Subject: Six-legged walking robot for our research lab

We run a university robotics group and need a six-legged, battery-powered walking robot. Researchers and students will develop gaits and force control on it, and other labs want the same machine, so plan for ten a year. It works indoors on dry floors with ordinary dust.

It must carry 20 kg of instruments, which come on a plate with four M6 screws at 200 × 150 mm. We want 0.5 m/s on the flat, sideways steps without turning, and stairs with 130 mm risers and 300 mm treads. A charge should last 20 minutes of hard work. Every powered joint must report its angle and torque. Our depth camera looks ahead and down; it measures 90 × 25 × 25 mm and has two M3 threads 45 mm apart.

Walking straight ahead, it has to pass a 950 mm opening. It may stand no taller than 800 mm, walking or parked, without instruments. With its stand it may weigh 75 kg at most, since we move it with a small lift table. The stand should let the legs run free in the air, and the robot should be able to rise and walk off it.

People work close by. Someone beside the robot, or across the room, must be able to stop it, and it must not drop hard when stopped or when power fails. Students should be able to change a leg or a joint drive with hand tools.

This is a premium product: behaviour and repair come before price, but ten a year will not pay for much tooling. The builder is a small research-equipment firm with machining, sheet-metal, welding and printing in house. It has the usual outside suppliers for castings, mouldings, heat treatment, coatings, circuit boards and catalogue parts.

---

**What the legs must carry**

I allow 64 kg for the robot and 20 kg for instruments: 84 × 9.81 = 824 N. Walking on alternating tripods, each foot takes about 824 / 3 = 275 N at mid-stride. Straight ahead, the worst case is a middle leg at the end of a 150 mm stride. Its foot is then 423 mm from the body's centre and the other two are 325 mm away on the far side, so it takes 824 × 325 / 748 = 358 N. At the end of a 10° sidestep the body's centre is 85 mm nearer one side foot of the tripod. The side feet are 466 mm apart, so that one takes 824 × (0.333 + 85 / 466) = 425 N.

**Keeping the feet under a narrow body**

1. *Legs work in fore-and-aft planes.* One hip sits at each end of the centreline and two on each side. A sprawled leg with its foot 200 mm outboard would need 275 × 0.2 = 55 Nm at the thigh all the time. With the foot under the hip and the thigh axis 365 mm up, the knee is 118 mm ahead and the thigh needs 32 Nm. A fore-and-aft swing axis, 122 mm above the thigh axis, gives sideways steps.

2. *Thigh 200 mm, knee to sole 235 mm.* With the knee between 40° and 150°, the leg reaches from 152 to 420 mm. A foot can go 190 mm ahead and 130 mm up with the thigh at 90°, inside its 100° limit.

**Moving the knee without a motor on it**

3. *Thigh and knee drives face each other at the hip.* A drive at the knee would hang about 1.7 kg on the thigh, costing 1.7 × 9.81 × 0.2 = 3.3 Nm, and its cables would flex past two joints. Instead a 52 mm crank and a 200 mm rod keep the shank parallel to the crank, and nothing is wired below the hip.

4. *The rod is sized at its worst angle.* At 150° the crank's effective arm is 52 × sin 150° = 26 mm, so 96 Nm gives 3.7 kN. The rod's eye has 8.0 × 9.53 mm of metal beside the bearing: 48 MPa in 7075, before the eye's notch effect and fatigue, which are still to be calculated.

5. *Two plates per link.* The thigh plates are 4.76 mm 7075. One bolts to its drive; the other rides on the knee crank in a 50 × 62 × 6 bearing. The shank is two 3.42 mm plates on milled knee and ankle blocks, with a moulded rubber foot.

**Swinging a hip under a sloping shell**

6. *Swing drives stand inboard on the deck.* On the hip's own axis, 233 mm from the centreline, the Ø124 flange would reach 295 mm, past the shell's 281 mm half width. Each drive therefore stands on a 9.53 mm rib and works its hip through a parallelogram with 40 mm arms. A pin in a slot stops the swing at 31.6°.

7. *The link's pull needs a path.* A side link meets its lever at 43° at one end of travel, so 80 Nm gives 80 / (0.04 × sin 43.4°) = 2.9 kN. Side ribs have a toe over the hip mount; at the ends, a bridge carries the pull towards two 25 mm high spars. The deck is 4.76 mm 7075.

**One drive, eighteen times**

8. *A size 20 strain wave set, 80:1, rated 44 Nm and 96 Nm peak.* At the stride's end the foot is 151 mm behind the knee: 358 × 0.151 = 54 Nm. Even held through the whole stance, with the leg in the air half the time, that averages 54 × √0.5 = 38 Nm rms. The motor gives 0.8 × 80 = 64 Nm before losses and 4,000 / 80 = 50 rpm, or 300°/s; I use 286°/s.

| Axis | Need | Drive, rated / peak |
|---|---|---|
| Thigh, 10° sidestep | 425 × 0.118 × cos 10° = 49 Nm | 44 / 96 Nm |
| Knee, stride end | 54 Nm | 44 / 96 Nm |
| Swing, 10° sidestep | 425 × 0.085 = 36 Nm | 40 / 80 Nm |

9. *Torque is read on the fixed side.* An eight-spoke flange holds the circular spline and motor and senses their reaction. A sensor on the output would have a lead that flexes at every step. The motor's heat leaves through a soft pad, which passes almost no torque around the gauges.

10. *A crossed roller bearing, 60 × 76 × 8, carries each output.* It takes radial load and tilt in 8 mm of length.

**Stopping without a fall**

11. *No holding brakes.* Eighteen would add mass and length. A button high on each flank and a radio stop with its hand transmitter share two channels of a safety relay. A button on the belly would have to be reached under a body that is about to sit down. The robot first sits down; after 3 s the power relay opens. Without power the leg boards short the motors and the body sinks at an estimated 0.1 m/s towards rubber skids, which it can't yet reach with its feet under the hips.

12. *A 48 V, 15 Ah pack hangs in a tray under the deck.* It keeps the weight low, and its skids still clear the floor by about 250 mm in stance.

**Cables**

Motor, encoder and gauge leads from each leg drive join at the hip, run in one sleeve past the swing axis and enter the deck through a split grommet. Each leg has one board with three servo modules. The battery lead is 6 mm² and passes through a 30 A breaker.

**Making ten a year**

- Plates, decks and ribs: laser-cut aluminium, with bores and threads machined afterwards.
- Drive bodies: turned, then milled or drilled.
- Yokes, hip mounts, leg blocks and stand blocks: milled 6061.
- Pins that act as needle raceways: turned 16MnCr5, case-hardened and ground.
- Shell: five bent 0.91 mm 5052 panels, welded and anodised.
- Foot pad: the one piece that needs a mould.
- Bought: motors, gear sets, bearings, encoders, gauges, battery, computers, servo modules, safety parts, stand feet and screws.

**Assembly and service**

1. Close and test each drive on the bench.
2. Build the two halves of a leg on their cheeks, join them to the yoke on dowels, and pin the knee.
3. Add the hip mount and lever.
4. Screw spars, bridges and ribs to the deck; hang the legs and engage their links.
5. Fit belly, battery and boards; lay the looms while the boards are open.
6. Add upper deck and shell, then test the stops and zero the joints.

To change a leg, raise the shell 80 mm, unplug its two stop buttons and take it off, free the upper deck for access, unplug two looms, remove one circlip and four M6 screws, and release the side rail on a side leg. All drives interchange.

**Check against the brief**

The model still lacks four things called for below: fixed stops at thigh and knee, skids that reach the floor, a steadier stand and hand protection. They must be in it before release.

- Width: 2 × (233 + 179) = 824 mm over the encoder hoods, for a 950 mm opening. Met.
- Height: 719 mm parked, 719 + 55 = 774 mm with the stand raised, about 711 mm in walking stance and 764 mm with the legs at full reach, all under 800 mm. Met.
- Mass: about 67 kg with stand and wiring, by estimate. Inside 75 kg, to be weighed; it exceeds my own 56.8 kg budget by 18%.
- 20 kg payload: knee and thigh pass their rating briefly but stay below peak. Heating to be tested; it should not stand long at a stride's end.
- 0.5 m/s: with a 30 mm lift, the thigh rises 21° in 0.15 s, a mean of 142°/s. To be tested.
- Stairs: a front foot reaches one riser up; belly clearance, torque and grip to be tested.
- Sideways steps: 10° each way moves a foot 169 mm, within the drives' peak torque. To be tested.
- Run time: 15 Ah / 30 A = 30 minutes at the breaker's limit, on nominal capacity, against 20 asked. Met.
- Dust: the motors and gears are closed, but the deck's windows leave the boards open from below. To be tested.
- Angle and torque at each joint: all 18 drives have an encoder and a gauge bridge. Met; the bridges are still to be calibrated.
- Instruments and camera: four posts carry the M6 pattern; a bracket tilts the camera 20° down. Both interfaces met; the upper deck's stiffness under the payload is to be tested.
- Stand: on its posts the legs run free in walking stance, but with only about 6 mm under the soles at a stride's end, and a leg stretched in a trial gait could push the robot off. For free running, four M10 feet on blocks outside the posts therefore screw down by 57 mm. The first 2 mm only reach the floor, so the stand rises by 55 mm, which leaves 55 − 45 = 10 mm under stretched legs. They stand 130 mm from the centreline, so a sideways push at the roof tips the robot at 67 × 9.81 × 130 / 774 = 110 N, against 67 × 9.81 × 110 / 719 = 101 N on the posts. That is still a light push, so nobody may lean on it, and the risk stays open: the feet must move from the blocks to removable outriggers between the side legs, whose reach is to be worked out; rocking while the legs swing hard sideways is to be tested. A side leg near the inner end of its stride strikes a block once it swings about 7° inward. Its 80 Nm peak could then lever the robot off the posts, since only 64 × 9.81 × 0.11 = 69 Nm holds it down, so gaits on the stand must keep out of that corner until the sockets can be pinned to the posts. The feet are wound back before the robot walks off. It can rise 45 mm from sockets that overlap the posts by 7 mm. Walking off to be tested.
- Stops and soft descent: missed as drawn. With each foot straight under its hip and the knee at its 40° limit, the thigh axis is still √(200² + 218² − 2 × 200 × 218 × cos 40°) + 17 = 161 mm up, but the skids touch at 117 mm. Spread legs would let the body lower, but feet that carry it when power fails can't be counted on to slide outward. The skids must reach 44 mm lower, or the knee fold to about 27°, if the links clear; the descent is then to be tested. Someone on either side has a button high on the flank, and someone across the room has the hand transmitter.
- Hand-tool repair: met, though the shell comes off first, and a new thigh or knee drive means splitting the leg at its yoke.
- Tooling: one mould, for the foot pad. Met.
- Cost: not costed.

Thigh and knee have only software limits, so a control fault can drive links into each other: here the need for safety is missed. Both joints need fixed stops, as the swing has, but the knee's must sit between thigh and shank, because its drive turns the shank against the hip. They have to be worked out for both drives pushing together, 2 × 96 = 192 Nm, and for both rotors' momentum at full speed. Even within the limits, thigh and shank can crush a hand, so hands stay off the legs until the robot has sat down and its power is off. That rule doesn't remove the hazard: a guard, or a gap that can't trap a hand, has to be designed.

design.py (build123d, millimetres) builds the pieces and their assembly, and ends with product, the parts list, where each made piece names the folder of its shop programs. Its other words: bodies: what moves as one, the first standing still; joins: how the copies of a body hold; joints: a tree, each at 0 in the pose drawn; flexible: thin and springy; loops: pins that close a linkage; couples: gears, screws, belts and cables; order: each copy with the way it comes from, and how far; show: about six seconds of the product at work; yearly: how many are made in a year; spec: the ratings, loads, sizes and flows of such a product; drives: what moves each axis; tools: tool points with their payload; balances: it walks, flies, swims or balances; harnesses: wires and cables with their ends, holds and runs, cut to length. Part 1 of 3:

FILE: design.py
"""Six-legged walking robot on its stand: 18 like drive units, plate legs, a two-deck frame and a faceted shell.
It is laid out with the nose at +x, and then turned as a whole so that the nose points to +y."""
import functools
import math
from collections import defaultdict

from build123d import *


FIT = 0.03  # play of a pilot or pin, taken off the shaft
PRESS = 0.02  # interference of a ball bearing or dowel in aluminium; a needle cup has twice that
SLIP = 0.02  # play of a bearing ring that is clamped or bonded
SHRINK = 0.05  # interference of the swing shaft, which goes chilled into a yoke at 150 degrees
CLEAR = {3: 3.4, 4: 4.5, 5: 5.5, 6: 6.6}
PITCH = {3: 0.5, 4: 0.7, 5: 0.8, 6: 1}
SUNK, SUNK_UNDER = 2.24, 0.1  # ISO 10642: the head in diameters, and how far it lies under the face
SINK = {d: round(SUNK * d + 2 * SUNK_UNDER, 2) for d in (3, 5)}

# Axes
HIP_Z = 375
END_X, SIDE_X, SIDE_Y = 498, 250, 233
THIGH, SHANK, CRANK = 200, 235, 52
SWING_UP, LEVER = 122, 40
LEVER_DROOP = 30  # of the side legs' levers and cranks
SWING_RANGE, THIGH_RANGE, KNEE_RANGE = (-30, 30), (0, 100), (40, 150)  # thigh from straight down, knee as included angle
RATIO, MOTOR_AMPS, MOTOR_WATTS, VOLTS = 80, 6.4, 400, 48
LEGS = {  # x, y, thigh and shank from straight down toward the knee side
    "front middle": (END_X, 0, 40, -43),
    "front left": (SIDE_X, SIDE_Y, 60, -33),
    "rear left": (-SIDE_X, SIDE_Y, 66, -34),
    "rear middle": (-END_X, 0, 70, -31),
    "rear right": (-SIDE_X, -SIDE_Y, 37, -31),
    "front right": (SIDE_X, -SIDE_Y, 62, -17),
}

# Shell: an eight-sided frustum
SHELL_T, SHELL_R, SEAM = 0.91, 1, 0.06
RIM_Z, SHELL_H = HIP_Z + 142, 202
RIM, ROOF = (525, 294, 281), (315, 158, 162)  # half length, half length of the flank, half width
SWEEP = 32  # of the corner facets, in plan
TAB_T, TAB_R, TAB_W, TAB_LEG, TAB_HOLE = 1.52, 1.6, 24, 34, 24  # brackets inside the shell
FLANK_TAB_X, CORNER_TAB_X = 105, 385
TOP_STOP_X, TOP_STOP_DOWN = 132, 33  # a stop button high on each flank, where a standing person reaches it
STOP_HOLE = 22.5  # IEC 60947-5-1 panel hole

# Drive unit: z runs from the cheek's outer face toward the encoder, +y is the side of the leads
DRUM_D, DRUM_BORE, DRUM_L, FLANGE_D, FLANGE_PCD, FLANGE_Z = 104, 101, 90, 124, 114, (3, 8, 12)
BOSS_D, BOSS_Z = (58, 50), 110
DRUM_END = 2
VENT_D, VENT_Z = 38, 45
LEAD_R, LEAD_HOLE, LEAD_FACE, LEAD_BUSH = 33, 9, 12, 6.8
TAIL_ANGLE, TAIL_NOTCH = 60, (10, 5)
ENCODER_D, ENCODER_H, HOOD_H, ENCODER_PCD = 48, 11, 6, 39
CLOCK = 30  # the leads lean toward the body
# inside the drum
CROSS = (60, 76, 8)  # crossed roller ring RA6008, centred on z = 0
CROSS_LIP, CROSS_SHOULDER, SLEEVE_D = 70.5, 65, 83
NUT_D, NUT_PITCH, NUT_Z, NUT_NOTCH = 78, 1, (-10, -CROSS[2] / 2), (6.35, 1.5)
NUT_RELIEF = (78.4, -5.7, -3.7)  # diameter and z; it ends past the nut, which so clamps the narrowest ring that is sold
O_RING, O_RING_SEAT, O_RING_GAP = (71, 1.5), 74.4, 1.2
FLANGE_POCKET, FLANGE_FLOOR = (55, 10, 23), 1.2  # radius, width and arc between the flange's screws
SPLINE_D, SPLINE_PCD, SPLINE_Z = 70, 62, (31.5, 39)  # circular spline of a size 20 strain wave set
CUP_Z, CUP_BOSS, CUP_PCD, CUP_BORE = 10, 3.5, 24, 16
OUT_Z, OUT_PCD, OUT_PILOT, COLLAR_SCREW_Z = -25, 38, 26, -4
DOWEL_D, OUT_DOWEL_L, OUT_DOWEL_Z, HUB_Z = 5, 35, -29.5, -0.8
SPOKES, SPOKE_R, SPOKE_SLOT, SPOKE_ARC, SPOKE_Z, AMPLIFIER = 8, 42.5, 9, 26, (6.5, 9.5), (11, 8, 4.4)
STATOR_D, STATOR_Z, COIL_Z, ROTOR_BORE = 76, (56, 68), (50, 74), 18
MOTOR_D, MOTOR_FLOOR, MOTOR_END, BELL_D, BELL_T, BELL_PCD, EAR_T = 79, 48.5, 78, 89, 2.5, 83, 6
HEAT_PAD, HEAT_PAD_GAP, HEAT_PAD_SLIT = (76, 54, 1.5), 1.2, 14  # outside, inside and free thickness
CROWN_Z = DRUM_L - DRUM_END - HEAT_PAD_GAP
BELL_RELIEF = (72, 25, CROWN_Z - 2)
FLOOR_RELIEF = (73, 26, 44)  # outer and inner diameter, z
SEAL_Z, ROTOR_BEARING_Z, DISC_SCREW_Z = 40, (43.5, 76), 116.5
CAM_BORE, CAM_Z, CAM_WASHER = 8, (23, 39.5), (12, 3.2, 1)
SHAFT_Z, SHAFT_THREAD = (CAM_Z[0] + 0.5, 119), 5.5
KEY, KEY_Z, KEY_FLOOR = (12, 2), 32.5, 2.8  # DIN 6885 A; its middle, and its floor from the axis

# Hip: x points to the knee side, z up from the thigh axis
CHEEK_T, CHEEK_Y, CHEEK_R, CHEEK_TOP, CHEEK_TOP_W = 6.35, 52, 66, 94, 72
CHEEK_SCREWS = [(x, 87) for x in (-25, 0, 25)]
CHEEK_DOWELS, CHEEK_DOWEL_L, CHEEK_DOWEL_IN = [(x, 87) for x in (-12.5, 12.5)], 10, (6.5, 4)  # depth of their holes in yoke and cheek
CHEEK_POCKET, CHEEK_POCKET_DEPTH = (52, 15, 27), 5  # radius, width and arc of six pockets under the drum's flange
CHEEK_PIN_HOLES = [(-17, 72), (17, 72)]  # for the zeroing jig
YOKE_L, YOKE_Z, YOKE_R = 84, (81, 102), 8
BLOCK_X, BLOCK_W, BLOCK_TOP, RIDGE_W, RIDGE_TOP = (-42, 25), 48, 127, 28, 136
YOKE_POCKETS = [(74, 66, 16), (42, 38, 22)]  # length, width, depth
YOKE_GRIP, YOKE_PIN_X, YOKE_PIN_L, YOKE_PIN_Z, YOKE_CLIP = 58, -8, 28, 107.5, (-33, 43)

# Swing joint, measured inboard from the hip along its axis
SWING_D, SWING_HEX, SWING_COLLAR, SWING_HOLLOW, BEARING_FLANGE = 17, 14, 21, (8, 54), 1.5
MOUNT_Z, MOUNT_W, MOUNT_R, MOUNT_FLANGE = (47, 119), 48, 18.5, 13
MOUNT_SCREWS = [(x, z) for x in (-18, 18) for z in (68, 112)]
MOUNT_RAIL_SCREWS, RAIL_SCREW_UP = (57, 101), 15.5
LEVER_Z, LEVER_BOSS, LEVER_T, EYE_R, NEEDLE = 120.5, 1.5, 12, 12, (12, 16, 10)
HUB_R, CLAMP_X, CLAMP_SEAT, CLAMP_SLIT = 15, -14.5, 5, 1.5
LINK_T, LINK_W, NEEDLE_SEAT = 9.53, 17, NEEDLE[1] - 2 * PRESS
PIN_SPIGOT, PIN_COLLAR, PIN_ROOT, JOURNAL = NEEDLE[0] + 0.03, (18, 1.5), 0.5, 12  # a cup floats 1 each way on the journal
PIN_REACH, PIN_MOUTH = PIN_COLLAR[1] + JOURNAL / 2, PIN_ROOT + 0.1
CLIP_D, CLIP_T, CLIP_GROOVE = 11.5, 1, 1.1  # DIN 471, size 12
STOP_PIN, STOP_SLOT = (8, 32), (48.5, 9, 62)  # the slot's radius, width and arc: its ends stop the swing at 31.6 degrees

# Thigh and shank: x along the link, y toward its front edge
PLATE_T, THIGH_W, THIGH_R = 4.76, 54, (37, 20)
THIGH_SLOTS = [(78, 44, 18), (153, 44, 15)]  # middle, length, width
THIGH_EYE, THIGH_PIN_HOLE = (115, 14), (110, -19)
THIGH_SPACERS = [(68, 24), (110, 19)]
IDLE, IDLE_LIP = (50, 62, 6), (59, 1)  # bearing 6710
KNEE_SPIGOT, CAP_D, CAP_T, CAP_PCD = 16, 30, 3.5, 23
KNEE_BOSS, KNEE_HALF, KNEE_WASHER, KNEE_PIN_END, KNEE_THREAD = 24, 16.2, (24, 12.2, 3), 26.5, 9.5
SHANK_T, CORE_W, KNEE_R, SHANK_END, SHANK_END_W = 3.42, 25, 16.5, 177, 38
SHANK_SLOTS = [(88, 22, 14), (122, 28, 18)]
SHANK_PIN_HOLE = (68, 0)
KNEE_SCREWS = [(20, -1), (20, 10), (34, 10)]
ANKLE_SCREWS, FOOT_SCREWS = [(147, -12), (147, 12)], [(167, -12), (167, 12)]
ANKLE_X, SOLE_X, FOOT_W, FOOT_L = 140, 206, 40, 68
FOOT_TOP, FOOT_STEP, FOOT_LIP = 155, 178, 5
TONGUE, ANKLE_EYE, FOOT_POCKET = (14, 16), (187, 25), (18, 32, 16)
PAD_R = 17

DECK_T, DECK_Z = 4.76, HIP_Z + 144
DECK_TOP = DECK_Z + DECK_T
DECK = [(455, 165), (284, 272)]
DECK_WINDOWS = [[(172, 72), (300, 72), (300, 222), (270, 246), (222, 246), (222, 200), (172, 200)],
                [(322, 118), (362, 118), (362, 80), (438, 80), (438, 150), (380, 184), (322, 184)],
                [(22, 78), (80, 78), (80, 182), (50, 182), (50, 212), (22, 212)],
                [(44, 224), (90, 224), (90, 256), (44, 256)], [(98, 86), (134, 86), (134, 114), (98, 114)]]
DECK_MIDDLE_WINDOWS = [(0, 120, 72), (140, 58, 84), (245, 110, 104)]  # x, length, width
RIB_T, RIB_HEAD, RIB_HEAD_SCREWS, RIB_Y = 9.53, 52, (-14, 14), 135
RIB_THREADS = (10.5, 13)  # deep in head and foot
RIB_FOOT, RIB_FOOT_SCREWS = (-55, 55), (-49, -24, 24, 49)  # of an end rib, from spar to spar
SIDE_FOOT, SIDE_FOOT_SCREWS, TOE_SCREWS = (-44, 122), (-38, 38), (82, 114)  # a side rib's toe reaches over the hip mount
TOE_WINDOW = [(58, -43, 5), (95, -43, 5), (70, -11, 5)]
BRIDGE, BRIDGE_SCREWS = (116, 24, 12.7), (-52, 52)
DRIVE_Z = DECK_TOP + CHEEK_R
UPPER_T, UPPER_Z = 3.04, DRIVE_Z + CHEEK_R
UPPER = [(330, 70), (150, 190)]
UPPER_WINDOWS = [[(118, 88), (255, 88), (190, 130), (166, 130), (166, 108), (118, 108)], [(44, 92), (100, 92), (100, 172), (44, 172)]]
UPPER_MIDDLE_WINDOWS = [(0, 200, 116), (204, 56, 70), (280, 44, 80)]
PAYLOAD_HOLES = [(x, y) for x in (-100, 100) for y in (-75, 75)]
PAYLOAD_POST = (14, round(RIM_Z + SHELL_H - SHELL_T - UPPER_Z - UPPER_T, 2), 6, 15)  # diameter, length, thread and its depth
SPAR_L, SPAR_H, SPAR_T, SPAR_Y = 890, 25, 7.94, 64
SPAR_BAYS, BRIDGE_X = (-320, -190, -64, 64, 190, 320), END_X - MOUNT_SCREWS[1][1]
SPAR_SCREWS = (-430, -BRIDGE_X, *SPAR_BAYS, BRIDGE_X, 430)
RAIL_L, RAIL_H, RAIL_T = 406, 22, 6.35
BELLY_RAIL_L, BELLY_RAIL_H, BELLY_RAIL_SCREWS = 260, 54, (-115, 115)

# Belly
BATTERY, BATTERY_TOP = (250, 136, 108), HIP_Z - 3
BOX_T, BOX_R, BOX_L, BOX_Z = 1.52, 1.6, 190, (HIP_Z - 5, HIP_Z + 106)
BOX_END_Z = (HIP_Z, HIP_Z + 88)
BOX_SCREW_X, BOX_SCREW_Z = 70, (HIP_Z + 6, HIP_Z + 97)
BOX_Y = BATTERY[1] / 2
BREAKER_AT, BREAKER_SCREWS = (52, HIP_Z + 45), 44
BATTERY_SOCKET, POST_X, POST_L, STOP_DEPTH = (110, 20, 4), 8, 8, 30
TRAY_Z, TRAY_X, TRAY_Y, TRAY_WALL, TRAY_H = BATTERY_TOP - BATTERY[2], BATTERY[0] / 2 + 2, BOX_Y + BOX_T, 58, 126  # from the top of its floor, inside
TRAY_WINDOWS, GAUGE = [(x, 84, 36, 40) for x in (-62, 0, 62)], (-20, 38, 30, 26)  # x, z, length and height
HOOK_X, HOOK_SLIDE = {-1: 70, 1: 55}, 8  # right and left differ, so that the tray hangs one way round only
PACK_SCREWS, SKIDS, SKID = (150, 90), (200, 100), (25, 4)

# Electrics
BOARD_T, STANDOFF = 1.6, 8
LEG_BOARD, LEG_BOARD_HOLES, CHANNEL = (108, 84), (98, 74), 34
LEG_PLUG_ROW, MODULE_ROW, LEG_SUPPLY_ROW, BUS_PLUG_X = 27, -3, -30, 39
MODULE, MODULE_SINK = (30, 35, 14), (12, 1.5, 7, 0.8)  # the sink's height, base, fins and their thickness
MODULE_SPOTS, POWER_PINS, POWER_PIN_D = [(k * CHANNEL, MODULE_ROW) for k in (-1, 0, 1)], [(3.96 * (k - 2.5), 14.5) for k in range(6)], 1.6
SIDE_BOARD_AT, END_BOARD_X = (50, 126), 140
POWER_BOARD, POWER_BOARD_HOLES = (144, 112), [(x, y) for x in (-67, -22, 22, 67) for y in (-51, 51)]
BRANCH_ROW, BRANCH_X = 45, (-40, 5, 50)
BRANCHES = {leg: (f"J{3 * row + k + 1}", s * BRANCH_X[k], s * BRANCH_ROW)
            for row, (s, legs) in enumerate(((1, ("rear left", "front left", "front middle")), (-1, ("front right", "rear right", "rear middle")))) for k, leg in enumerate(legs)}
POWER_PLUGS = {**BRANCHES, "battery": ("J7", 64, -18), "stop": ("J8", 45, 3.5), "loop": ("J9", -17, 1), "motion": ("J10", -16, 22), "vision": ("J11", 58, 22), "brake": ("J12", -64, -11)}
COMPUTER, COMPUTER_X, COMPUTER_HOLES = (115, 110, 38), 190, (95, 90)
IMU, RADIO, STOP_RELAY, RESISTOR, POD_HOLES = (58, 42, 22), (58, 42, 26), (114, 99, 22.5), (66, 48, 24), 48
PODS = {"Inertial unit": (-32, -84), "Radio stop": (32, -84), "Stop relay": (0, 116), "Brake resistor": (0, -148)}
CAMERA, CAMERA_AT, CAMERA_TILT, CAMERA_SCREWS = (25, 90, 25), (480, RIM_Z + 58), 20, 45
CAMERA_T, CAMERA_R, CAMERA_BRACKET_W, CAMERA_FOOT_X, CAMERA_PORT_Y = 2.28, 2.5, 60, 420, 37
CAMERA_WINDOW = (456, 500, 100)  # from x, to x, width
LOOM_D, CLIP_REACH, GROMMET_HOLE, LOOM_SLOT = 10, 17, 15, 10.5
BATTERY_GROMMET = (18, 12)  # hole and bore
SIDE_GROMMETS, END_GROMMET, BELLY_GROMMET = ((66, 200), (24, 232)), (345, 96), (85, 14)
SIDE_CLIP, END_CLIP, LOOM_CLIP = (122, 181), (120, 18), (262, 67)

# Stand of 20 x 20 profile, slot 6
PROFILE, STAND_X, STAND_Y, STAND_RAIL_Z = 20, 164, 100, 178
SOCKET_H, SOCKET_SKIRT, SOCKET_SCREW = 20, 7, 11.5  # sockets under the deck sit on the posts, which so end low enough for the robot to walk off sideways
STAND_H = DECK_Z - SOCKET_H
STAND_WASHER = (15, 5.3, 1.2)  # ISO 7093, to bridge the slot
STAND_BLOCK, STAND_BLOCK_Z, STAND_FOOT_OUT = (24, 30, 44), (32, 56), 20  # blocks outside the posts, the heights of their screws, and the foot's axis from the post
STAND_FOOT, STAND_FOOT_UP = (10, 100, 30, 10), 2  # thread and its length, plate and its height; drawn wound back, clear of the floor

CLINCH_HOLE = 5.4  # self-clinching nut M4
SCREWS = {"ISO4762": {3: (5.5, 3, 2.5), 4: (7, 4, 3), 5: (8.5, 5, 4), 6: (10, 6, 5)},  # head, height, key
          "ISO7380": {3: (5.7, 1.65, 2), 4: (7.6, 2.2, 2.5), 5: (9.5, 2.75, 3)}}
ROTOR_BEARING, SWING_BEARING = (10, 19, 5), (17, 30, 7)
ROTOR_JOURNAL, ROTOR_SEAT, SWING_JOURNAL, RACEWAY = ROTOR_BEARING[0] - SLIP, ROTOR_BEARING[1] + SLIP, SWING_D - SLIP, NEEDLE[0] - 0.01

# Turned outlines: diameter, z and, where given, a chamfer
DRUM = [(FLANGE_D, FLANGE_Z[1]), (FLANGE_D, FLANGE_Z[2], 0.8), (DRUM_D, FLANGE_Z[2]), (DRUM_D, DRUM_L, 1.2), (BOSS_D[0], DRUM_L), (BOSS_D[1], BOSS_Z, 0.6),
        (20, BOSS_Z, 0.4), (20, BOSS_Z - 5), (47, BOSS_Z - 5), (52, DRUM_L - DRUM_END), (DRUM_BORE, DRUM_L - DRUM_END, 0.6), (DRUM_BORE, FLANGE_Z[1], 0.4)]
BEARING_RING = [(SLEEVE_D - FIT, NUT_Z[0], 0.5), (SLEEVE_D - FIT, 0), (FLANGE_D, 0, 0.3), (FLANGE_D, FLANGE_Z[0]), (96 - FIT, FLANGE_Z[0]), (96 - FIT, 4.5, 0.3), (SLEEVE_D, 4.5), (SLEEVE_D, 6, 0.3),
                (O_RING_SEAT, 6), (O_RING_SEAT, SPOKE_Z[0] - O_RING_GAP), (CROSS_LIP, SPOKE_Z[0] - O_RING_GAP), (CROSS_LIP, CROSS[2] / 2), (CROSS[1], CROSS[2] / 2),
                (CROSS[1], NUT_RELIEF[2], 0.4), NUT_RELIEF[::2], NUT_RELIEF[:2], (NUT_D, NUT_RELIEF[1]), (NUT_D, NUT_Z[0])]
RING_NUT = [(NUT_D, NUT_Z[0], 0.7), (NUT_D, NUT_Z[1], 0.7), (71.5, NUT_Z[1]), (71.5, NUT_Z[0])]
SENSOR = [(FLANGE_D, FLANGE_Z[0]), (FLANGE_D, FLANGE_Z[1]), (DRUM_BORE - FIT, FLANGE_Z[1]), (DRUM_BORE - FIT, SPOKE_Z[1], 0.3), (73, SPOKE_Z[1]), (73, 34, 0.3),
          (SPLINE_D, 34, 0.4), (SPLINE_D, SPLINE_Z[0]), (54, SPLINE_Z[0]), (54, SPLINE_Z[0] - 4), (69, SPLINE_Z[0] - 4), (69, SPOKE_Z[0], 0.4), (96, SPOKE_Z[0]), (96, FLANGE_Z[0], 0.4)]
MOTOR_HOUSING = [(MOTOR_D, 36.5, 0.4), (MOTOR_D, MOTOR_END - EAR_T), (BELL_D + 1, MOTOR_END - EAR_T), (BELL_D + 1, MOTOR_END), (STATOR_D, MOTOR_END, 0.4), (STATOR_D, STATOR_Z[0]), (74, STATOR_Z[0]),
                 (74, MOTOR_FLOOR), (ROTOR_SEAT, MOTOR_FLOOR, 0.4), (ROTOR_SEAT, ROTOR_BEARING_Z[0]), (17, ROTOR_BEARING_Z[0]), (17, SEAL_Z), (54, SEAL_Z), (54, SPLINE_Z[1]), (SPLINE_D, SPLINE_Z[1]), (SPLINE_D, 36.5, 0.4)]
END_BELL = [(STATOR_D - 2 * FIT, 76, 0.4), (STATOR_D - 2 * FIT, MOTOR_END), (BELL_D + 1, MOTOR_END), (BELL_D + 1, MOTOR_END + BELL_T), (HEAT_PAD[0], MOTOR_END + BELL_T), (HEAT_PAD[0], CROWN_Z, 0.3),
            (14, CROWN_Z), (14, 81.8), (ROTOR_SEAT, 81.8), (ROTOR_SEAT, 76, 0.4)]
ROTOR_SHAFT = [(0, SHAFT_Z[0]), (CAM_BORE - FIT, SHAFT_Z[0], 0.5), (CAM_BORE - FIT, CAM_Z[1]), (ROTOR_JOURNAL, CAM_Z[1], 0.2), (ROTOR_JOURNAL, MOTOR_FLOOR), (12.5, MOTOR_FLOOR), (12.5, 53.5), (20, 53.5), (20, 55),
               (ROTOR_BORE - FIT, 55), (ROTOR_BORE - FIT, 75.5, 0.5), (12.5, 75.5), (12.5, 76), (ROTOR_JOURNAL, 76), (ROTOR_JOURNAL, 82, 0.4), (8 - FIT, 82), (8 - FIT, SHAFT_Z[1], 0.5), (0, SHAFT_Z[1])]
OUTPUT_HUB = [(CROSS[0], HUB_Z, 0.4), (CROSS[0], CROSS[2] / 2), (CROSS_SHOULDER, CROSS[2] / 2), (CROSS_SHOULDER, 6.5, 0.4), (48, 6.5), (48, CUP_Z - 1, 0.4), (32, CUP_Z - 1), (32, CUP_Z),
              (CUP_BORE - FIT, CUP_Z), (CUP_BORE - FIT, CUP_Z + 2.5, 0.4), (0, CUP_Z + 2.5), (0, HUB_Z)]
HUB_HOLLOW, HUB_DOWEL_IN, HUB_THREAD = (14, 10), 7, 6
OUTPUT_COLLAR = [(OUT_PILOT - FIT, OUT_Z - 4, 0.5), (OUT_PILOT - FIT, OUT_Z), (49, OUT_Z, 0.3), (49, -11), (53, -9), (53, -6.5), (CROSS_SHOULDER, -6.5, 0.4), (CROSS_SHOULDER, -CROSS[2] / 2),
                 (CROSS[0] - FIT, -CROSS[2] / 2), (CROSS[0] - FIT, -1, 0.4), (29, -1), (29, OUT_Z + 3), (22, OUT_Z + 3), (22, OUT_Z - 4)]
SHANK_HALF, KNEE_SHOULDER = CORE_W / 2 + SHANK_T, KNEE_HALF + KNEE_WASHER[2] + 0.1
KNEE_HEAD = [(KNEE_SPIGOT - FIT, KNEE_SHOULDER, 0.5), (KNEE_SPIGOT - FIT, THIGH_W / 2), (CAP_D, THIGH_W / 2), (CAP_D, THIGH_W / 2 + CAP_T, 0.5), (0, THIGH_W / 2 + CAP_T)]
KNEE_PIN = [(0, -KNEE_PIN_END), (RACEWAY, -KNEE_PIN_END, 0.8), (RACEWAY, KNEE_SHOULDER), *KNEE_HEAD]
KNEE_CAP = [*KNEE_HEAD, (0, KNEE_PIN_END), (RACEWAY + FIT, KNEE_PIN_END), (RACEWAY + FIT, KNEE_SHOULDER)]
ROD_PIN = [(0, -20), (RACEWAY, -20, 0.6), (RACEWAY, SHANK_HALF), (16, SHANK_HALF), (16, SHANK_HALF + 2.5, 0.6), (0, SHANK_HALF + 2.5)]
PIN_GROOVES, ROD_GROOVE = (-LEVER_T - CLIP_GROOVE, PIN_COLLAR[1] + JOURNAL), -SHANK_HALF - 1.5
CRANK_PIN = [(0, -LEVER_T - 2.2), (PIN_SPIGOT, -LEVER_T - 2.2, 0.4), (PIN_SPIGOT, 0), (PIN_COLLAR[0], 0), PIN_COLLAR, (RACEWAY, PIN_COLLAR[1]), (RACEWAY, PIN_GROOVES[1] + 2.5, 0.5), (0, PIN_GROOVES[1] + 2.5)]
LEVER_TOP = LEVER_Z + LEVER_BOSS + LEVER_T
SWING_SHAFT_Z, COLLAR_Z, HEX_Z = (-BLOCK_X[0] - YOKE_GRIP, LEVER_TOP - 0.5), (-BLOCK_X[0], MOUNT_Z[0] - BEARING_FLANGE), LEVER_Z - 0.5
SWING_SHAFT = [(0, SWING_SHAFT_Z[0]), (SWING_D + SHRINK, SWING_SHAFT_Z[0], 0.8), (SWING_D + SHRINK, COLLAR_Z[0]), (SWING_COLLAR, COLLAR_Z[0]), (SWING_COLLAR, COLLAR_Z[1]),
               (SWING_JOURNAL, COLLAR_Z[1]), (SWING_JOURNAL, SWING_SHAFT_Z[1], 0.8), (0, SWING_SHAFT_Z[1])]
STAND_SOCKET = [(20, 0), (20, -6), (40, -16), (40, -SOCKET_H - SOCKET_SKIRT), (38, -SOCKET_H - SOCKET_SKIRT), (27.6, -SOCKET_H), (10, -SOCKET_H), (10, -SOCKET_SCREW), (CLEAR[5], -SOCKET_SCREW), (CLEAR[5], 0)]

UP = (Align.CENTER, Align.CENTER, Align.MIN)
DOWN = (Align.CENTER, Align.CENTER, Align.MAX)


def polar(r, angle):
    return r * math.cos(math.radians(angle)), r * math.sin(math.radians(angle))


def ring_of(pcd, count, first=0):
    return [polar(pcd / 2, first + k * 360 / count) for k in range(count)]


def corners(length, width):
    return [(sx * length / 2, sy * width / 2) for sx in (-1, 1) for sy in (-1, 1)]


QUARTERS = [(1, 1), (-1, 1), (-1, -1), (1, -1)]
SEAT_HOLES, FLANGE_HOLES = ring_of(FLANGE_PCD, 6), ring_of(FLANGE_PCD, 6, CLOCK)
SPLINE_HOLES, BELL_HOLES, CLOSING_HOLES = ring_of(SPLINE_PCD, 16), ring_of(BELL_PCD, 3, 30), ring_of(FLANGE_PCD, 2, CLOCK + 8)
OUT_HOLES, CUP_HOLES = ring_of(OUT_PCD, 6, 30), ring_of(CUP_PCD, 8, 22.5)
OUT_DOWELS, COLLAR_HOLES, COLLAR_LIGHTENING = (ring_of(OUT_PCD, 2, first) for first in (0, 60, 120))
ENCODER_HOLES, CAP_HOLES = ring_of(ENCODER_PCD, 2), ring_of(CAP_PCD, 3, 60)


# ---------------------------------------------------------------- sketches and features

def chamfered(outline):
    """The corners (r, z) of a turned outline, each as one point or as the two ends of its chamfer."""
    spots = [Vector(p[0] / 2, p[1]) for p in outline]
    return [[tuple(b + (n - b).normalized() * p[2])[:2] for n in (a, c)] if len(p) > 2 else [(b.X, b.Y)]
            for p, a, b, c in zip(outline, spots[-1:] + spots, spots, spots[1:] + spots)]


def polygon(points):
    face = Face(Wire.make_polygon(points))
    return face if face.normal_at().Z > 0 else Face(Wire.make_polygon(points[::-1]))


def section(outline):
    return Plane.XZ * polygon([p for corner in chamfered(outline) for p in corner])


def tube(outer, inner, z0, z1, edge=None):
    corner = (edge,) if edge else ()
    return section([(outer, z0, *corner), (outer, z1, *corner), (inner, z1), (inner, z0)])


def belt(*wheels):
    """The face inside a taut belt round circles (x, y, r), given anticlockwise."""
    runs = []
    for (x0, y0, r0), (x1, y1, r1) in zip(wheels, wheels[1:] + wheels[:1]):
        out = Vector(polar(1, math.degrees(math.atan2(y1 - y0, x1 - x0) - math.acos((r0 - r1) / math.hypot(x1 - x0, y1 - y0)))))
        runs.append((Vector(x0, y0) + out * r0, Vector(x1, y1) + out * r1))
    edges = []
    for (a, b), (c, _) in zip(runs, runs[1:] + runs[:1]):
        edges += [Edge.make_line(a, b)] + ([Edge.make_tangent_arc(b, b - a, c)] if (c - b).length > 1e-6 else [])
    return Face(Wire(edges))


def arc_slots(r, width, arc, count, first):
    """Curved slots round the origin; first is the angle of one's middle."""
    with BuildSketch() as slots:
        for k in range(count):
            middle = first + k * 360 / count
            SlotArc(Edge.make_circle(r, start_angle=middle - arc / 2, end_angle=middle + arc / 2), width)
    return slots.sketch


def drill(spots, d, plane=Plane.XY, depth=None):
    """Holes into the piece that is being built, against the plane's normal; without a depth they go right through."""
    with Locations(plane), Locations(*spots):
        Cylinder(d / 2, depth or 600, align=DOWN if depth else Align.CENTER, mode=Mode.SUBTRACT)


def tap(spots, d, plane, depth):
    """Blind threads, drilled three pitches deeper."""
    drill(spots, d, plane, depth)
    drill(spots, d - PITCH[d], plane, depth + 3 * PITCH[d])


def ream(spots, d, plane, depth):
    """Blind reamed holes, drilled 1 deeper."""
    drill(spots, d, plane, depth)
    drill(spots, round(d) - (0.2 if d < 13 else 0.5), plane, depth + 1)


def countersink(spots, d, across, plane=Plane.XY):
    """90 degree mouths on holes that enter against the plane's normal."""
    with Locations(plane), Locations(*spots):
        Cone(d / 2, across / 2, (across - d) / 2, align=DOWN, mode=Mode.SUBTRACT)


def underside(z):
    """A plane at that z which looks down; its x is the piece's, so spots on it are flipped."""
    return Plane((0, 0, z), x_dir=(1, 0, 0), z_dir=(0, 0, -1))


def flipped(spots):
    return [(x, -y) for x, y in spots]


def facing_y(y, way):
    """A plane at that y which looks along way * y; its x is the piece's."""
    return Plane((0, y, 0), x_dir=(1, 0, 0), z_dir=(0, way, 0))


def angle_section(angle, legs, t, r):
    """A strip bent to that inner angle. Its outer faces meet at the origin, and the first leg lies along +x."""
    way, inward = Vector(polar(1, angle)), Vector(polar(t, angle - 90))
    knee = Vector(t / math.tan(math.radians(angle / 2)), t)
    with BuildSketch() as strip:
        add(polygon([(0, 0), (legs[0], 0), (legs[0], t), knee, way * legs[1] + inward, way * legs[1]]))
        fillet(strip.vertices().sort_by_distance(knee)[0], r)
        fillet(strip.vertices().sort_by_distance((0, 0))[0], r + t)
    return Plane.XZ * strip.sketch


# ---------------------------------------------------------------- drive unit

def make_drum():
    with BuildPart() as drum:
        revolve(section(DRUM))
        drill(FLANGE_HOLES, CLEAR[4])
        drill(ENCODER_HOLES + CLOSING_HOLES, 3)
        drill([(0, LEAD_R)], LEAD_HOLE)
        drill([(0, LEAD_R)], LEAD_FACE, Plane.XY.offset(BOSS_Z), BOSS_Z - DRUM_L)
        for angle in (45, 135):
            drill([(0, 0)], VENT_D, Plane((0, 0, VENT_Z), z_dir=polar(1, angle)))
        with Locations(Rot(0, 0, TAIL_ANGLE) * Pos(FLANGE_PCD / 2, 0, FLANGE_Z[1])):
            Box(20, *TAIL_NOTCH, align=UP, mode=Mode.SUBTRACT)  # way out for the gauges' lead
    return drum.part


def make_bearing_ring():
    """Holds the whole outer ring of the output bearing in one bore; its sleeve is the drive's pilot in cheek or rib."""
    with BuildPart() as ring:
        revolve(section(BEARING_RING))
        extrude(arc_slots(*FLANGE_POCKET, len(FLANGE_HOLES), 0), FLANGE_Z[0], both=True, mode=Mode.SUBTRACT)
        drill(FLANGE_HOLES, CLEAR[4])
        drill(CLOSING_HOLES, CLEAR[3])
        countersink(flipped(CLOSING_HOLES), CLEAR[3], SINK[3], underside(0))
    return ring.part


def make_ring_nut():
    with BuildPart() as nut:
        revolve(section(RING_NUT))
        with Locations((0, 0, NUT_Z[0])), PolarLocations(NUT_D / 2, 4):
            Box(12, *NUT_NOTCH, align=UP, mode=Mode.SUBTRACT)
    return nut.part


def make_torque_sensor():
    """Carries circular spline and motor on eight spokes, which bend under the joint's reaction."""
    with BuildPart() as sensor:
        revolve(section(SENSOR))
        extrude(arc_slots(SPOKE_R, SPOKE_SLOT, SPOKE_ARC, SPOKES, 180 / SPOKES), SPOKE_Z[1], both=True, mode=Mode.SUBTRACT)
        extrude(arc_slots(*FLANGE_POCKET, len(FLANGE_HOLES), 0), FLANGE_Z[1] - FLANGE_FLOOR, both=True, mode=Mode.SUBTRACT)
        drill(FLANGE_HOLES, CLEAR[4])
        drill(SPLINE_HOLES + CLOSING_HOLES, CLEAR[3])
    return sensor.part


def motor_ears():
    """Cuts a turned flange back to three ears."""
    extrude(belt(*[wheel for x, y in BELL_HOLES for wheel in ((x, y, (BELL_D - BELL_PCD) / 2), (0, 0, MOTOR_D / 2 + 0.2))]), DRUM_L, mode=Mode.INTERSECT)


def make_motor_housing():
    with BuildPart() as housing:
        revolve(section(MOTOR_HOUSING))
        motor_ears()
        revolve(tube(*FLOOR_RELIEF, MOTOR_FLOOR), mode=Mode.SUBTRACT)
        drill(SPLINE_HOLES + BELL_HOLES, 3)
    return housing.part


def make_end_bell():
    """Shuts the motor against dust, and takes the stator's heat to the drum's end wall."""
    with BuildPart() as bell:
        revolve(section(END_BELL))
        motor_ears()
        revolve(tube(*BELL_RELIEF, ROTOR_BEARING_Z[1]), mode=Mode.SUBTRACT)
        drill(BELL_HOLES, CLEAR[3])
        drill([(0, LEAD_R)], LEAD_BUSH + 0.4)
    return bell.part


def make_heat_pad():
    """Soft filled silicone, 3 W/mK: it passes heat, but no torque that the sensor would miss."""
    outer, inner, t = HEAT_PAD
    with BuildPart() as pad:
        with BuildSketch():
            Circle(outer / 2)
            Circle(inner / 2, mode=Mode.SUBTRACT)
            Rectangle(HEAT_PAD_SLIT, outer, align=(Align.CENTER, Align.MIN), mode=Mode.SUBTRACT)
        extrude(amount=t)
    return pad.part


def keyway(mode):
    with BuildSketch(Plane.YZ.offset(KEY_FLOOR)) as outline, Locations((0, KEY_Z)):
        SlotOverall(*KEY, rotation=90)
    extrude(outline.sketch, KEY[1], mode=mode)


def make_rotor_shaft():
    with BuildPart() as shaft:
        revolve(section(ROTOR_SHAFT))
        keyway(Mode.SUBTRACT)
        tap([(0, 0)], 3, underside(SHAFT_Z[0]), SHAFT_THREAD)
    return shaft.part


def make_key():
    with BuildPart() as key:
        keyway(Mode.ADD)
    return key.part


def make_output_hub():
    with BuildPart() as hub:
        revolve(section(OUTPUT_HUB))
        drill([(0, 0)], HUB_HOLLOW[0], underside(HUB_Z), HUB_HOLLOW[1])
        drill(OUT_HOLES + CUP_HOLES, 5)
        ream(OUT_DOWELS, DOWEL_D, underside(HUB_Z), HUB_DOWEL_IN)
        tap(flipped(COLLAR_HOLES), 3, underside(HUB_Z), HUB_THREAD)
    return hub.part


def make_output_collar():
    """Its two dowels reach into the hub at one end and into the link at the other."""
    with BuildPart() as collar:
        revolve(section(OUTPUT_COLLAR))
        drill(OUT_HOLES, CLEAR[5])
        drill(OUT_DOWELS, DOWEL_D - PRESS)
        drill(COLLAR_HOLES, CLEAR[3])
        drill(COLLAR_HOLES + COLLAR_LIGHTENING, 6.5, Plane.XY.offset(COLLAR_SCREW_Z), -OUT_Z)
    return collar.part


def make_stator():
    (a, b), (c, d) = STATOR_Z, COIL_Z
    with BuildPart() as stator:
        revolve(section([(72, c, 1.5), (72, a), (STATOR_D - 0.04, a, 0.4), (STATOR_D - 0.04, b), (72, b), (72, d), (47, d, 1.5), (47, b), (44, b), (44, a), (47, a), (47, c, 1.5)]))
        with Locations((0, LEAD_R, d)):
            Cylinder(LEAD_BUSH / 2, DRUM_L - d, align=UP)  # moulded bush that takes the cable through end bell and drum
    return stator.part


def make_rotor():
    with BuildPart() as rotor:
        revolve(section([(43, STATOR_Z[0] - 1), (43, STATOR_Z[1] + 1), (ROTOR_BORE, STATOR_Z[1] + 1), (ROTOR_BORE, STATOR_Z[0] - 1, 0.4)]))
    return rotor.part


def make_circular_spline():
    with BuildPart() as spline:
        revolve(tube(SPLINE_D - FIT, 51, *SPLINE_Z, 0.4))
        drill(SPLINE_HOLES, 3.5)
    return spline.part


def make_flexspline():
    with BuildPart() as cup:
        revolve(section([(32, CUP_Z), (32, CUP_Z + 1.5), (50.6, CUP_Z + 1.5), (50.6, SPLINE_Z[1]), (49.4, SPLINE_Z[1]), (49.4, CUP_Z + 2.1), (32, CUP_Z + 2.1),
                         (32, CUP_Z + CUP_BOSS), (CUP_BORE, CUP_Z + CUP_BOSS), (CUP_BORE, CUP_Z, 0.4)]))
        drill(CUP_HOLES, CLEAR[5])
    return cup.part


def make_wave_generator():
    with BuildPart() as cam:
        revolve(section([(21, CAM_Z[0]), (21, 31), (49, 31, 0.6), (49, SPLINE_Z[1]), (14, SPLINE_Z[1]), (14, CAM_Z[1]), (CAM_BORE, CAM_Z[1], 0.3), (CAM_BORE, CAM_Z[0])]))
        Box(KEY_FLOOR + KEY[1] + 0.2, KEY[1], CAM_Z[1], align=(Align.MIN, Align.CENTER, Align.MIN), mode=Mode.SUBTRACT)
    return cam.part


def make_gauge_bridge():
    """Foil with a pair of gauges on four spokes, and the potted amplifier at its tail."""
    with BuildPart() as bridge:
        with BuildSketch(Plane.XY.offset(SPOKE_Z[1])):
            Circle(50)
            Circle(47.5, mode=Mode.SUBTRACT)
            with PolarLocations(44, 4, 45):
                Rectangle(9, 4)
            with PolarLocations(50.5, 1, TAIL_ANGLE):
                Rectangle(4, 6)
        extrude(amount=0.3)
        with Locations(Rot(0, 0, TAIL_ANGLE) * Pos((FLANGE_D - AMPLIFIER[0]) / 2, 0, FLANGE_Z[1])):
            Box(*AMPLIFIER, align=UP)
    return bridge.part


def make_encoder_case():
    top = BOSS_Z + ENCODER_H
    with BuildPart() as case:
        revolve(section([(20 - FIT, BOSS_Z - 2), (20 - FIT, BOSS_Z), (ENCODER_D, BOSS_Z), (ENCODER_D, top, 0.8), (0, top), (0, top - 1), (30, top - 1), (30, BOSS_Z + 2), (14.4, BOSS_Z + 2), (14.4, BOSS_Z - 2)]))
        with BuildSketch(Plane.XY.offset(top)):
            Circle(ENCODER_D / 2 - 1)
            Rectangle(ENCODER_D, ENCODER_D, align=(Align.CENTER, Align.MIN), mode=Mode.SUBTRACT)
            with Locations(*ENCODER_HOLES):
                Circle(6, mode=Mode.SUBTRACT)
        extrude(amount=HOOD_H)
        drill(ENCODER_HOLES, CLEAR[3])
        drill([(0, -DISC_SCREW_Z)], CLEAR[3], facing_y(ENCODER_D / 2, 1), ENCODER_D / 2)  # for the key of the hub's set screw
    return case.part


def make_encoder_disc():
    with BuildPart() as disc:
        for d, z0, z1 in ((14, BOSS_Z - 1, BOSS_Z + 3), (28, BOSS_Z + 3, BOSS_Z + 4), (20, BOSS_Z + 4, SHAFT_Z[1])):
            revolve(tube(d, 8, z0, z1))
        drill([(0, -DISC_SCREW_Z)], 3, facing_y(11, 1), 11)
    return disc.part


# ---------------------------------------------------------------- hip

def drive_seat(t):
    """Bore for the drive's sleeve, and the drum's threads, in a plate that lies under z = 0."""
    drill([(0, 0)], SLEEVE_D)
    for face in (Plane.XY, underside(-t)):
        countersink([(0, 0)], SLEEVE_D, SLEEVE_D + 0.8, face)
    drill(SEAT_HOLES, 4)


def make_hip_cheek():
    with BuildPart() as cheek:
        extrude(belt((0, 0, CHEEK_R), (CHEEK_TOP_W / 2 - 2, CHEEK_TOP - 2, 2), (2 - CHEEK_TOP_W / 2, CHEEK_TOP - 2, 2)), -CHEEK_T)
        drive_seat(CHEEK_T)
        extrude(arc_slots(*CHEEK_POCKET, len(SEAT_HOLES), 180 / len(SEAT_HOLES)), CHEEK_POCKET_DEPTH, both=True, mode=Mode.SUBTRACT)
        drill(CHEEK_SCREWS, CLEAR[5])
        ream(flipped(CHEEK_DOWELS), DOWEL_D, underside(-CHEEK_T), CHEEK_DOWEL_IN[1])
        drill(CHEEK_PIN_HOLES, 4)
    return cheek.part


def make_hip_yoke():
    inner, middle, length = CHEEK_Y - CHEEK_T, sum(BLOCK_X) / 2, BLOCK_X[1] - BLOCK_X[0]
    with BuildPart() as yoke:
        with BuildSketch(Plane.XY.offset(YOKE_Z[0])):
            RectangleRounded(YOKE_L, 2 * CHEEK_Y, YOKE_R)
        extrude(amount=YOKE_Z[1] - YOKE_Z[0])
        with Locations(*[(0, s * (inner + 5), CHEEK_TOP) for s in (-1, 1)]):
            Box(YOKE_L, 10, 20, align=DOWN, mode=Mode.SUBTRACT)  # rebates that locate the cheeks
        with BuildSketch(Plane.XY.offset(YOKE_Z[1])), Locations((middle, 0)):
            RectangleRounded(length, BLOCK_W, YOKE_R)
        extrude(amount=BLOCK_TOP - YOKE_Z[1])
        with Locations((middle, 0, BLOCK_TOP)):
            Box(length, RIDGE_W, RIDGE_TOP - BLOCK_TOP, align=UP)
        for *size, depth in YOKE_POCKETS:
            with BuildSketch(Plane.XY.offset(YOKE_Z[0])):
                RectangleRounded(*size, YOKE_R)
            extrude(amount=depth, mode=Mode.SUBTRACT)
        ream([(0, 0)], SWING_D, Plane((BLOCK_X[0], 0, SWING_UP), z_dir=(-1, 0, 0)), YOKE_GRIP + 1)
        for d, z in ((6 - PRESS, YOKE_PIN_Z), (5.8, YOKE_PIN_Z - 1), (4, YOKE_Z[0])):  # the dowel's seat, and a way for the drift under it
            drill([(YOKE_PIN_X, 0)], d, Plane.XY.offset(RIDGE_TOP), RIDGE_TOP - z)
        tap([(YOKE_CLIP[0], s * YOKE_CLIP[1]) for s in (-1, 1)], 4, Plane.XY.offset(YOKE_Z[1]), 9)
        for s in (-1, 1):
            tap([(x, -s * z) for x, z in CHEEK_SCREWS], 5, facing_y(s * inner, s), 15)
            ream([(x, -s * z) for x, z in CHEEK_DOWELS], DOWEL_D - PRESS, facing_y(s * inner, s), CHEEK_DOWEL_IN[0])
    return yoke.part


def make_hip_mount():
    top = DECK_Z - HIP_Z - SWING_UP
    with BuildPart() as mount:
        with BuildSketch(Plane.XY.offset(MOUNT_Z[0])):
            add(belt((0, 0, MOUNT_R), (MOUNT_W / 2, top - MOUNT_FLANGE, 0), (MOUNT_W / 2, top, 0), (-MOUNT_W / 2, top, 0), (-MOUNT_W / 2, top - MOUNT_FLANGE, 0)))
            Circle((SWING_BEARING[1] - PRESS) / 2, mode=Mode.SUBTRACT)
        extrude(amount=MOUNT_Z[1] - MOUNT_Z[0])
        chamfer([e for e in mount.edges().filter_by(GeomType.CIRCLE) if e.is_closed], 0.4)
        tap([(x, -z) for x, z in MOUNT_SCREWS], 6, facing_y(top, 1), 13)
        for s in (-1, 1):
            tap([(s * RAIL_SCREW_UP, z) for z in MOUNT_RAIL_SCREWS], 5, Plane((s * MOUNT_W / 2, 0, 0), x_dir=(0, s, 0), z_dir=(s, 0, 0)), 11)
    return mount.part


def make_swing_shaft():
    """Shrunk into the yoke, where the cross pin clocks it. The screw in its end draws lever, inner rings and hip spacer against the collar."""
    z1 = SWING_SHAFT_Z[1]
    with BuildPart() as shaft:
        revolve(section(SWING_SHAFT))
        with BuildSketch(Plane.XY.offset(HEX_Z)):
            Circle(SWING_D)
            RegularPolygon((SWING_HEX - FIT) / 2, 6, major_radius=False, mode=Mode.SUBTRACT)
        extrude(amount=z1 - HEX_Z, mode=Mode.SUBTRACT)
        drill([(0, 0)], SWING_HOLLOW[0], underside(SWING_SHAFT_Z[0]), SWING_HOLLOW[1])
        drill([(0, -YOKE_PIN_X)], 6, Plane.XZ)
        tap([(0, 0)], 6, Plane.XY.offset(z1), 16)
    return shaft.part


def pin_seat(arm, face):
    drill([(arm, 0)], NEEDLE[0])
    countersink([(arm, 0)], NEEDLE[0], NEEDLE[0] + 2 * PIN_MOUTH, face)


def lever(hexagon):
    """A screw across the slit draws the hub onto the shaft's hexagon."""
    with BuildPart() as arm:
        extrude(belt((-7, 0, 14), (0, 0, HUB_R), (LEVER, 0, EYE_R), (0, 0, HUB_R)), LEVER_T)
        Cylinder(SWING_COLLAR / 2, LEVER_BOSS, align=DOWN)
        with BuildSketch(Plane.XY.offset(-LEVER_BOSS)):
            RegularPolygon(SWING_HEX / 2, 6, major_radius=False, rotation=hexagon)
            Rectangle(LEVER, CLAMP_SLIT, align=(Align.MAX, Align.CENTER))
        extrude(amount=LEVER_T + LEVER_BOSS, mode=Mode.SUBTRACT)
        for d, y in ((9, CLAMP_SEAT), (CLEAR[5], 0), (5, -HUB_R)):
            drill([(CLAMP_X, -LEVER_T / 2)], d, facing_y(HUB_R, 1), HUB_R - y)
        pin_seat(LEVER, Plane.XY.offset(LEVER_T))
    return arm.part


def make_side_lever():
    return lever(LEVER_DROOP)


def make_end_lever():
    return lever(0)


def crank_holes(arm, top):
    drill([(0, 0)], OUT_PILOT)
    drill(OUT_HOLES, CLEAR[5])
    drill(OUT_HOLES, 9, Plane.XY.offset(top - PLATE_T), top)
    drill(OUT_DOWELS, DOWEL_D)
    pin_seat(arm, underside(0))


def make_swing_crank():
    """The pin in its tail runs in a slot of the rib."""
    with BuildPart() as crank:
        with BuildSketch() as outline:
            add(belt((0, 0, 25.5), (LEVER, 0, EYE_R)))
            SlotCenterPoint((-STOP_SLOT[0] / 2, 0), (0, 0), 2 * STOP_PIN[0])
            fillet([v for v in outline.vertices() if -30 < v.X < 0], 10)
        extrude(amount=LEVER_T)
        crank_holes(LEVER, LEVER_T)
        drill([(-STOP_SLOT[0], 0)], STOP_PIN[0] - PRESS)
    return crank.part


def link(length):
    with BuildPart() as bar:
        with BuildSketch() as outline:
            Rectangle(length, LINK_W, align=(Align.MIN, Align.CENTER))
            with Locations((0, 0), (length, 0)):
                Circle(EYE_R)
            fillet([v for v in outline.vertices() if abs(abs(v.Y) - LINK_W / 2) < 0.01], 12)
        extrude(amount=LINK_T / 2, both=True)
        drill([(0, 0), (length, 0)], NEEDLE_SEAT)
    return bar.part


DRIVE_UP = DRIVE_Z - HIP_Z - SWING_UP
SIDE_LINK = math.hypot(SIDE_Y - RIB_Y, DRIVE_UP)


def make_side_link():
    return link(SIDE_LINK)


def make_end_link():
    return link(DRIVE_UP)


# ---------------------------------------------------------------- thigh, shank and foot

def thigh_blank():
    with BuildSketch() as blank:
        add(belt((0, 0, THIGH_R[0]), (THIGH, 0, THIGH_R[1])))
        for x, length, width in THIGH_SLOTS:
            with Locations((x, 0)):
                SlotOverall(length, width, mode=Mode.SUBTRACT)
        with Locations((THIGH_EYE[0], 0)):
            Circle(THIGH_EYE[1] / 2, mode=Mode.SUBTRACT)
    return blank.sketch


def thigh_holes():
    drill([(THIGH, 0)], KNEE_SPIGOT)
    drill([(THIGH + x, y) for x, y in CAP_HOLES], 3)
    drill(THIGH_SPACERS + [THIGH_PIN_HOLE], CLEAR[4])


def make_driven_thigh_plate():
    with BuildPart() as plate:
        extrude(thigh_blank(), PLATE_T)
        thigh_holes()
        drill([(0, 0)], OUT_PILOT)
        drill(OUT_HOLES, CLEAR[5])
        drill(OUT_DOWELS, DOWEL_D)
    return plate.part


def make_idle_thigh_plate():
    with BuildPart() as plate:
        extrude(thigh_blank(), PLATE_T)
        thigh_holes()
        drill([(0, 0)], IDLE_LIP[0])
        drill([(0, 0)], IDLE[1] - PRESS, underside(0), PLATE_T - IDLE_LIP[1])
    return plate.part


def pillar(d, length, thread, depth):
    half = length / 2
    with BuildPart() as post:
        revolve(section([(0, -half), (d, -half, 0.3), (d, half, 0.3), (0, half)]))
        for s in (-1, 1):
            tap([(0, 0)], thread, Plane((0, 0, s * half), z_dir=(0, 0, s)), depth)
    return post.part


THIGH_SPACER = (8, THIGH_W - 2 * PLATE_T, 4, 9)


def make_thigh_spacer():
    return pillar(*THIGH_SPACER)


CRANK_T, IDLE_Z = THIGH_W / 2 - PIN_REACH, THIGH_W / 2 - IDLE_LIP[1] - IDLE[2]


def make_knee_crank():
    with BuildPart() as crank:
        extrude(belt((0, 0, 26.5), (CRANK, 0, EYE_R)), LEVER_T)
        Cylinder(26.5, IDLE_Z - PIN_REACH, align=UP)
        Cylinder((IDLE[0] - FIT) / 2, CRANK_T, align=UP)
        chamfer(crank.edges().sort_by(Axis.Z)[-1], 0.4)
        crank_holes(CRANK, CRANK_T)
    return crank.part


def make_knee_rod():
    return link(THIGH)


def make_knee_pin():
    """Its end is drawn against the floor of the cap, so that turned lengths alone set the knee's end play."""
    with BuildPart() as pin:
        revolve(section(KNEE_PIN))
        drill(CAP_HOLES, CLEAR[3])
        tap([(0, 0)], 5, underside(-KNEE_PIN_END), KNEE_THREAD)
    return pin.part


def make_knee_cap():
    with BuildPart() as cap:
        revolve(section(KNEE_CAP))
        drill(CAP_HOLES, CLEAR[3])
        drill([(0, 0)], CLEAR[5])
        countersink([(0, 0)], CLEAR[5], SINK[5], Plane.XY.offset(THIGH_W / 2 + CAP_T))
    return cap.part


def clip_groove(z):
    revolve(tube(PIN_COLLAR[0], CLIP_D, z, z + CLIP_GROOVE), mode=Mode.SUBTRACT)


def make_rod_pin():
    with BuildPart() as pin:
        revolve(section(ROD_PIN))
        clip_groove(ROD_GROOVE)
    return pin.part

def make_crank_pin():
    """Pressed through its arm up to the collar. The hardened journal is the inner raceway of a needle cup."""
    with BuildPart() as pin:
        revolve(section(CRANK_PIN))
        fillet([e for e in pin.edges().filter_by(GeomType.CIRCLE).filter_by_position(Axis.Z, -1, PIN_COLLAR[1] + 1) if e.radius < NEEDLE[1] / 2], PIN_ROOT)
        for z in PIN_GROOVES:
            clip_groove(z)
    return pin.part


ROD_SPACER = (18, 12.2, (CORE_W - NEEDLE[2]) / 2 - 0.05)
THRUST_WASHER = (PIN_COLLAR[0], 12.7, (JOURNAL - NEEDLE[2]) / 2 - 0.1)
HIP_SPACER = (SWING_COLLAR, 17.5, LEVER_Z - COLLAR_Z[1] - 2 * SWING_BEARING[2])


def washer(outer, inner, t):
    with BuildPart() as ring:
        revolve(tube(outer, inner, 0, t))
    return ring.part


def make_rod_spacer():
    return washer(*ROD_SPACER)


def make_thrust_washer():
    return washer(*THRUST_WASHER)


def make_knee_washer():
    return washer(*KNEE_WASHER)


def make_hip_spacer():
    return washer(*HIP_SPACER)


def make_shank_plate():
    with BuildPart() as plate:
        with BuildSketch():
            add(belt((0, 0, KNEE_R), (SHANK_END - 2, 2 - SHANK_END_W / 2, 2), (SHANK_END - 2, SHANK_END_W / 2 - 2, 2)))
            for x, length, width in SHANK_SLOTS:
                with Locations((x, 0)):
                    SlotOverall(length, width, mode=Mode.SUBTRACT)
        extrude(amount=SHANK_T)
        drill([(0, 0)], KNEE_BOSS)
        drill([(CRANK, 0)], NEEDLE[0])
        drill(KNEE_SCREWS + ANKLE_SCREWS + FOOT_SCREWS, CLEAR[4])
        drill([SHANK_PIN_HOLE], 6)
    return plate.part


def make_knee_block():
    """Its bosses pass the shank plates and take the side load on their faces; a stepped mandrel stops there as it presses a needle cup in."""
    with BuildPart() as block:
        extrude(belt((0, 0, KNEE_R), (*KNEE_SCREWS[2], 6)), CORE_W / 2, both=True)
        Cylinder((KNEE_BOSS - FIT) / 2, 2 * KNEE_HALF)
        drill([(0, 0)], NEEDLE_SEAT)
        drill(KNEE_SCREWS, 4)
    return block.part


def make_ankle_block():
    with BuildPart() as block:
        with BuildSketch() as outline:
            with Locations((ANKLE_X, 0)):
                Rectangle(SOLE_X - ANKLE_X, SHANK_END_W, align=(Align.MIN, Align.CENTER))
            with Locations((SOLE_X, 0)):
                Rectangle(*TONGUE, align=(Align.MIN, Align.CENTER))
            fillet([v for v in outline.vertices() if abs(v.Y) < TONGUE[1]], 5)
        extrude(amount=CORE_W / 2, both=True)
        drill([(ANKLE_EYE[0], 0)], ANKLE_EYE[1])
        drill(ANKLE_SCREWS + FOOT_SCREWS, 4)
    return block.part


def make_foot_cheek():
    lip = SHANK_HALF + FOOT_LIP
    with BuildPart() as cheek:
        outline = polygon([(FOOT_TOP, SHANK_HALF), (FOOT_STEP + 3, SHANK_HALF), (FOOT_STEP + 3, CORE_W / 2), (SOLE_X, CORE_W / 2), (SOLE_X, FOOT_L / 2), (FOOT_STEP, FOOT_L / 2), (FOOT_STEP, lip), (FOOT_TOP, lip)])
        extrude(Plane.XZ * outline, FOOT_W / 2, both=True)
        with BuildSketch(Plane.XY.offset(CORE_W / 2)), Locations(((FOOT_STEP + 3 + SOLE_X) / 2, 0)):
            RectangleRounded(*FOOT_POCKET[:2], 5.5)
        extrude(amount=FOOT_POCKET[2], mode=Mode.SUBTRACT)
        drill(FOOT_SCREWS, CLEAR[4])
    return cheek.part


def pad_body():
    """The pad lies as in its mould: the bonded face on z = 0, the sole toward +z."""
    height = SHANK - SOLE_X
    with BuildPart() as pad:
        extrude(Plane.XZ * belt((-FOOT_W / 2, 0, 0), (FOOT_W / 2, 0, 0), (0, height - PAD_R, PAD_R)), FOOT_L / 2, both=True)
        fillet([e for e in pad.edges() if abs(e.center().Y) > FOOT_L / 2 - 0.01 and e.center().Z > 0.1], 4)
    return pad.part


def pad_pocket():
    """Room for the ankle block's tongue and a bond line."""
    with BuildPart() as pocket:
        with BuildSketch(Plane.XZ) as outline:
            Rectangle(TONGUE[1] + 0.2, TONGUE[0] + 0.1, align=(Align.CENTER, Align.MIN))
            Rectangle(FOOT_W, 2, align=(Align.CENTER, Align.MAX))
            fillet([v for v in outline.vertices() if abs(v.X) < TONGUE[1]], 5)
        extrude(amount=CORE_W / 2 + 0.1, both=True)
    return pocket.part


def make_foot_pad():
    with BuildPart() as pad:
        add(pad_body())
        add(pad_pocket(), mode=Mode.SUBTRACT)
    return pad.part


# ---------------------------------------------------------------- where the legs hang

def hip_frame(leg):
    x, y = LEGS[leg][:2]
    return Pos(x, y, HIP_Z) * Rot(0, 0, 0 if x > 0 else 180)


def swing_frame(leg):
    """On the swing axis over the hip: z runs inboard, y up."""
    return hip_frame(leg) * Plane((0, 0, SWING_UP), x_dir=(0, -1, 0), z_dir=(-1, 0, 0)).location


def inward(leg):
    """The way from the hip to the centreline, along the swing frame's x; 0 for the middle legs."""
    x, y = LEGS[leg][:2]
    return (x * y > 0) - (x * y < 0)


LINK_Z = LEVER_TOP + PIN_REACH


def rib_frame(leg):
    """On the swing drive's axis, in the face of its rib. The side drums point outboard, the end drums inboard."""
    reach = PIN_REACH + LEVER_T - OUT_Z
    if inward(leg):
        return swing_frame(leg) * Pos(inward(leg) * (SIDE_Y - RIB_Y), DRIVE_UP, LINK_Z - reach) * Rot(0, 180, 0)
    return swing_frame(leg) * Pos(0, DRIVE_UP, LINK_Z + reach)


def board_frame(leg):
    x, y = LEGS[leg][:2]
    at = (math.copysign(SIDE_BOARD_AT[0], x), math.copysign(SIDE_BOARD_AT[1], y)) if y else (math.copysign(END_BOARD_X, x), 0)
    return Pos(*at, DECK_TOP + STANDOFF) * Rot(0, 0, math.copysign(90, x))


def at(frame, x=0, y=0, z=0):
    return [round(v, 3) for v in (frame * Pos(x, y, z)).position]


def way(frame, x=0, y=0, z=0):
    return [round(v, 6) for v in ((frame * Pos(x, y, z)).position - frame.position).normalized()]


def mount_holes(leg):
    return [tuple(at(swing_frame(leg), x, 0, z)[:2]) for x, z in MOUNT_SCREWS]


def rib_holes(leg, row):
    return [tuple(at(rib_frame(leg), x, 0, -RIB_T / 2)[:2]) for x in row]


def foot_holes(leg):
    return rib_holes(leg, [inward(leg) * x for x in SIDE_FOOT_SCREWS] if inward(leg) else RIB_FOOT_SCREWS)


def toe_holes(leg):
    return rib_holes(leg, [inward(leg) * x for x in TOE_SCREWS if inward(leg)])
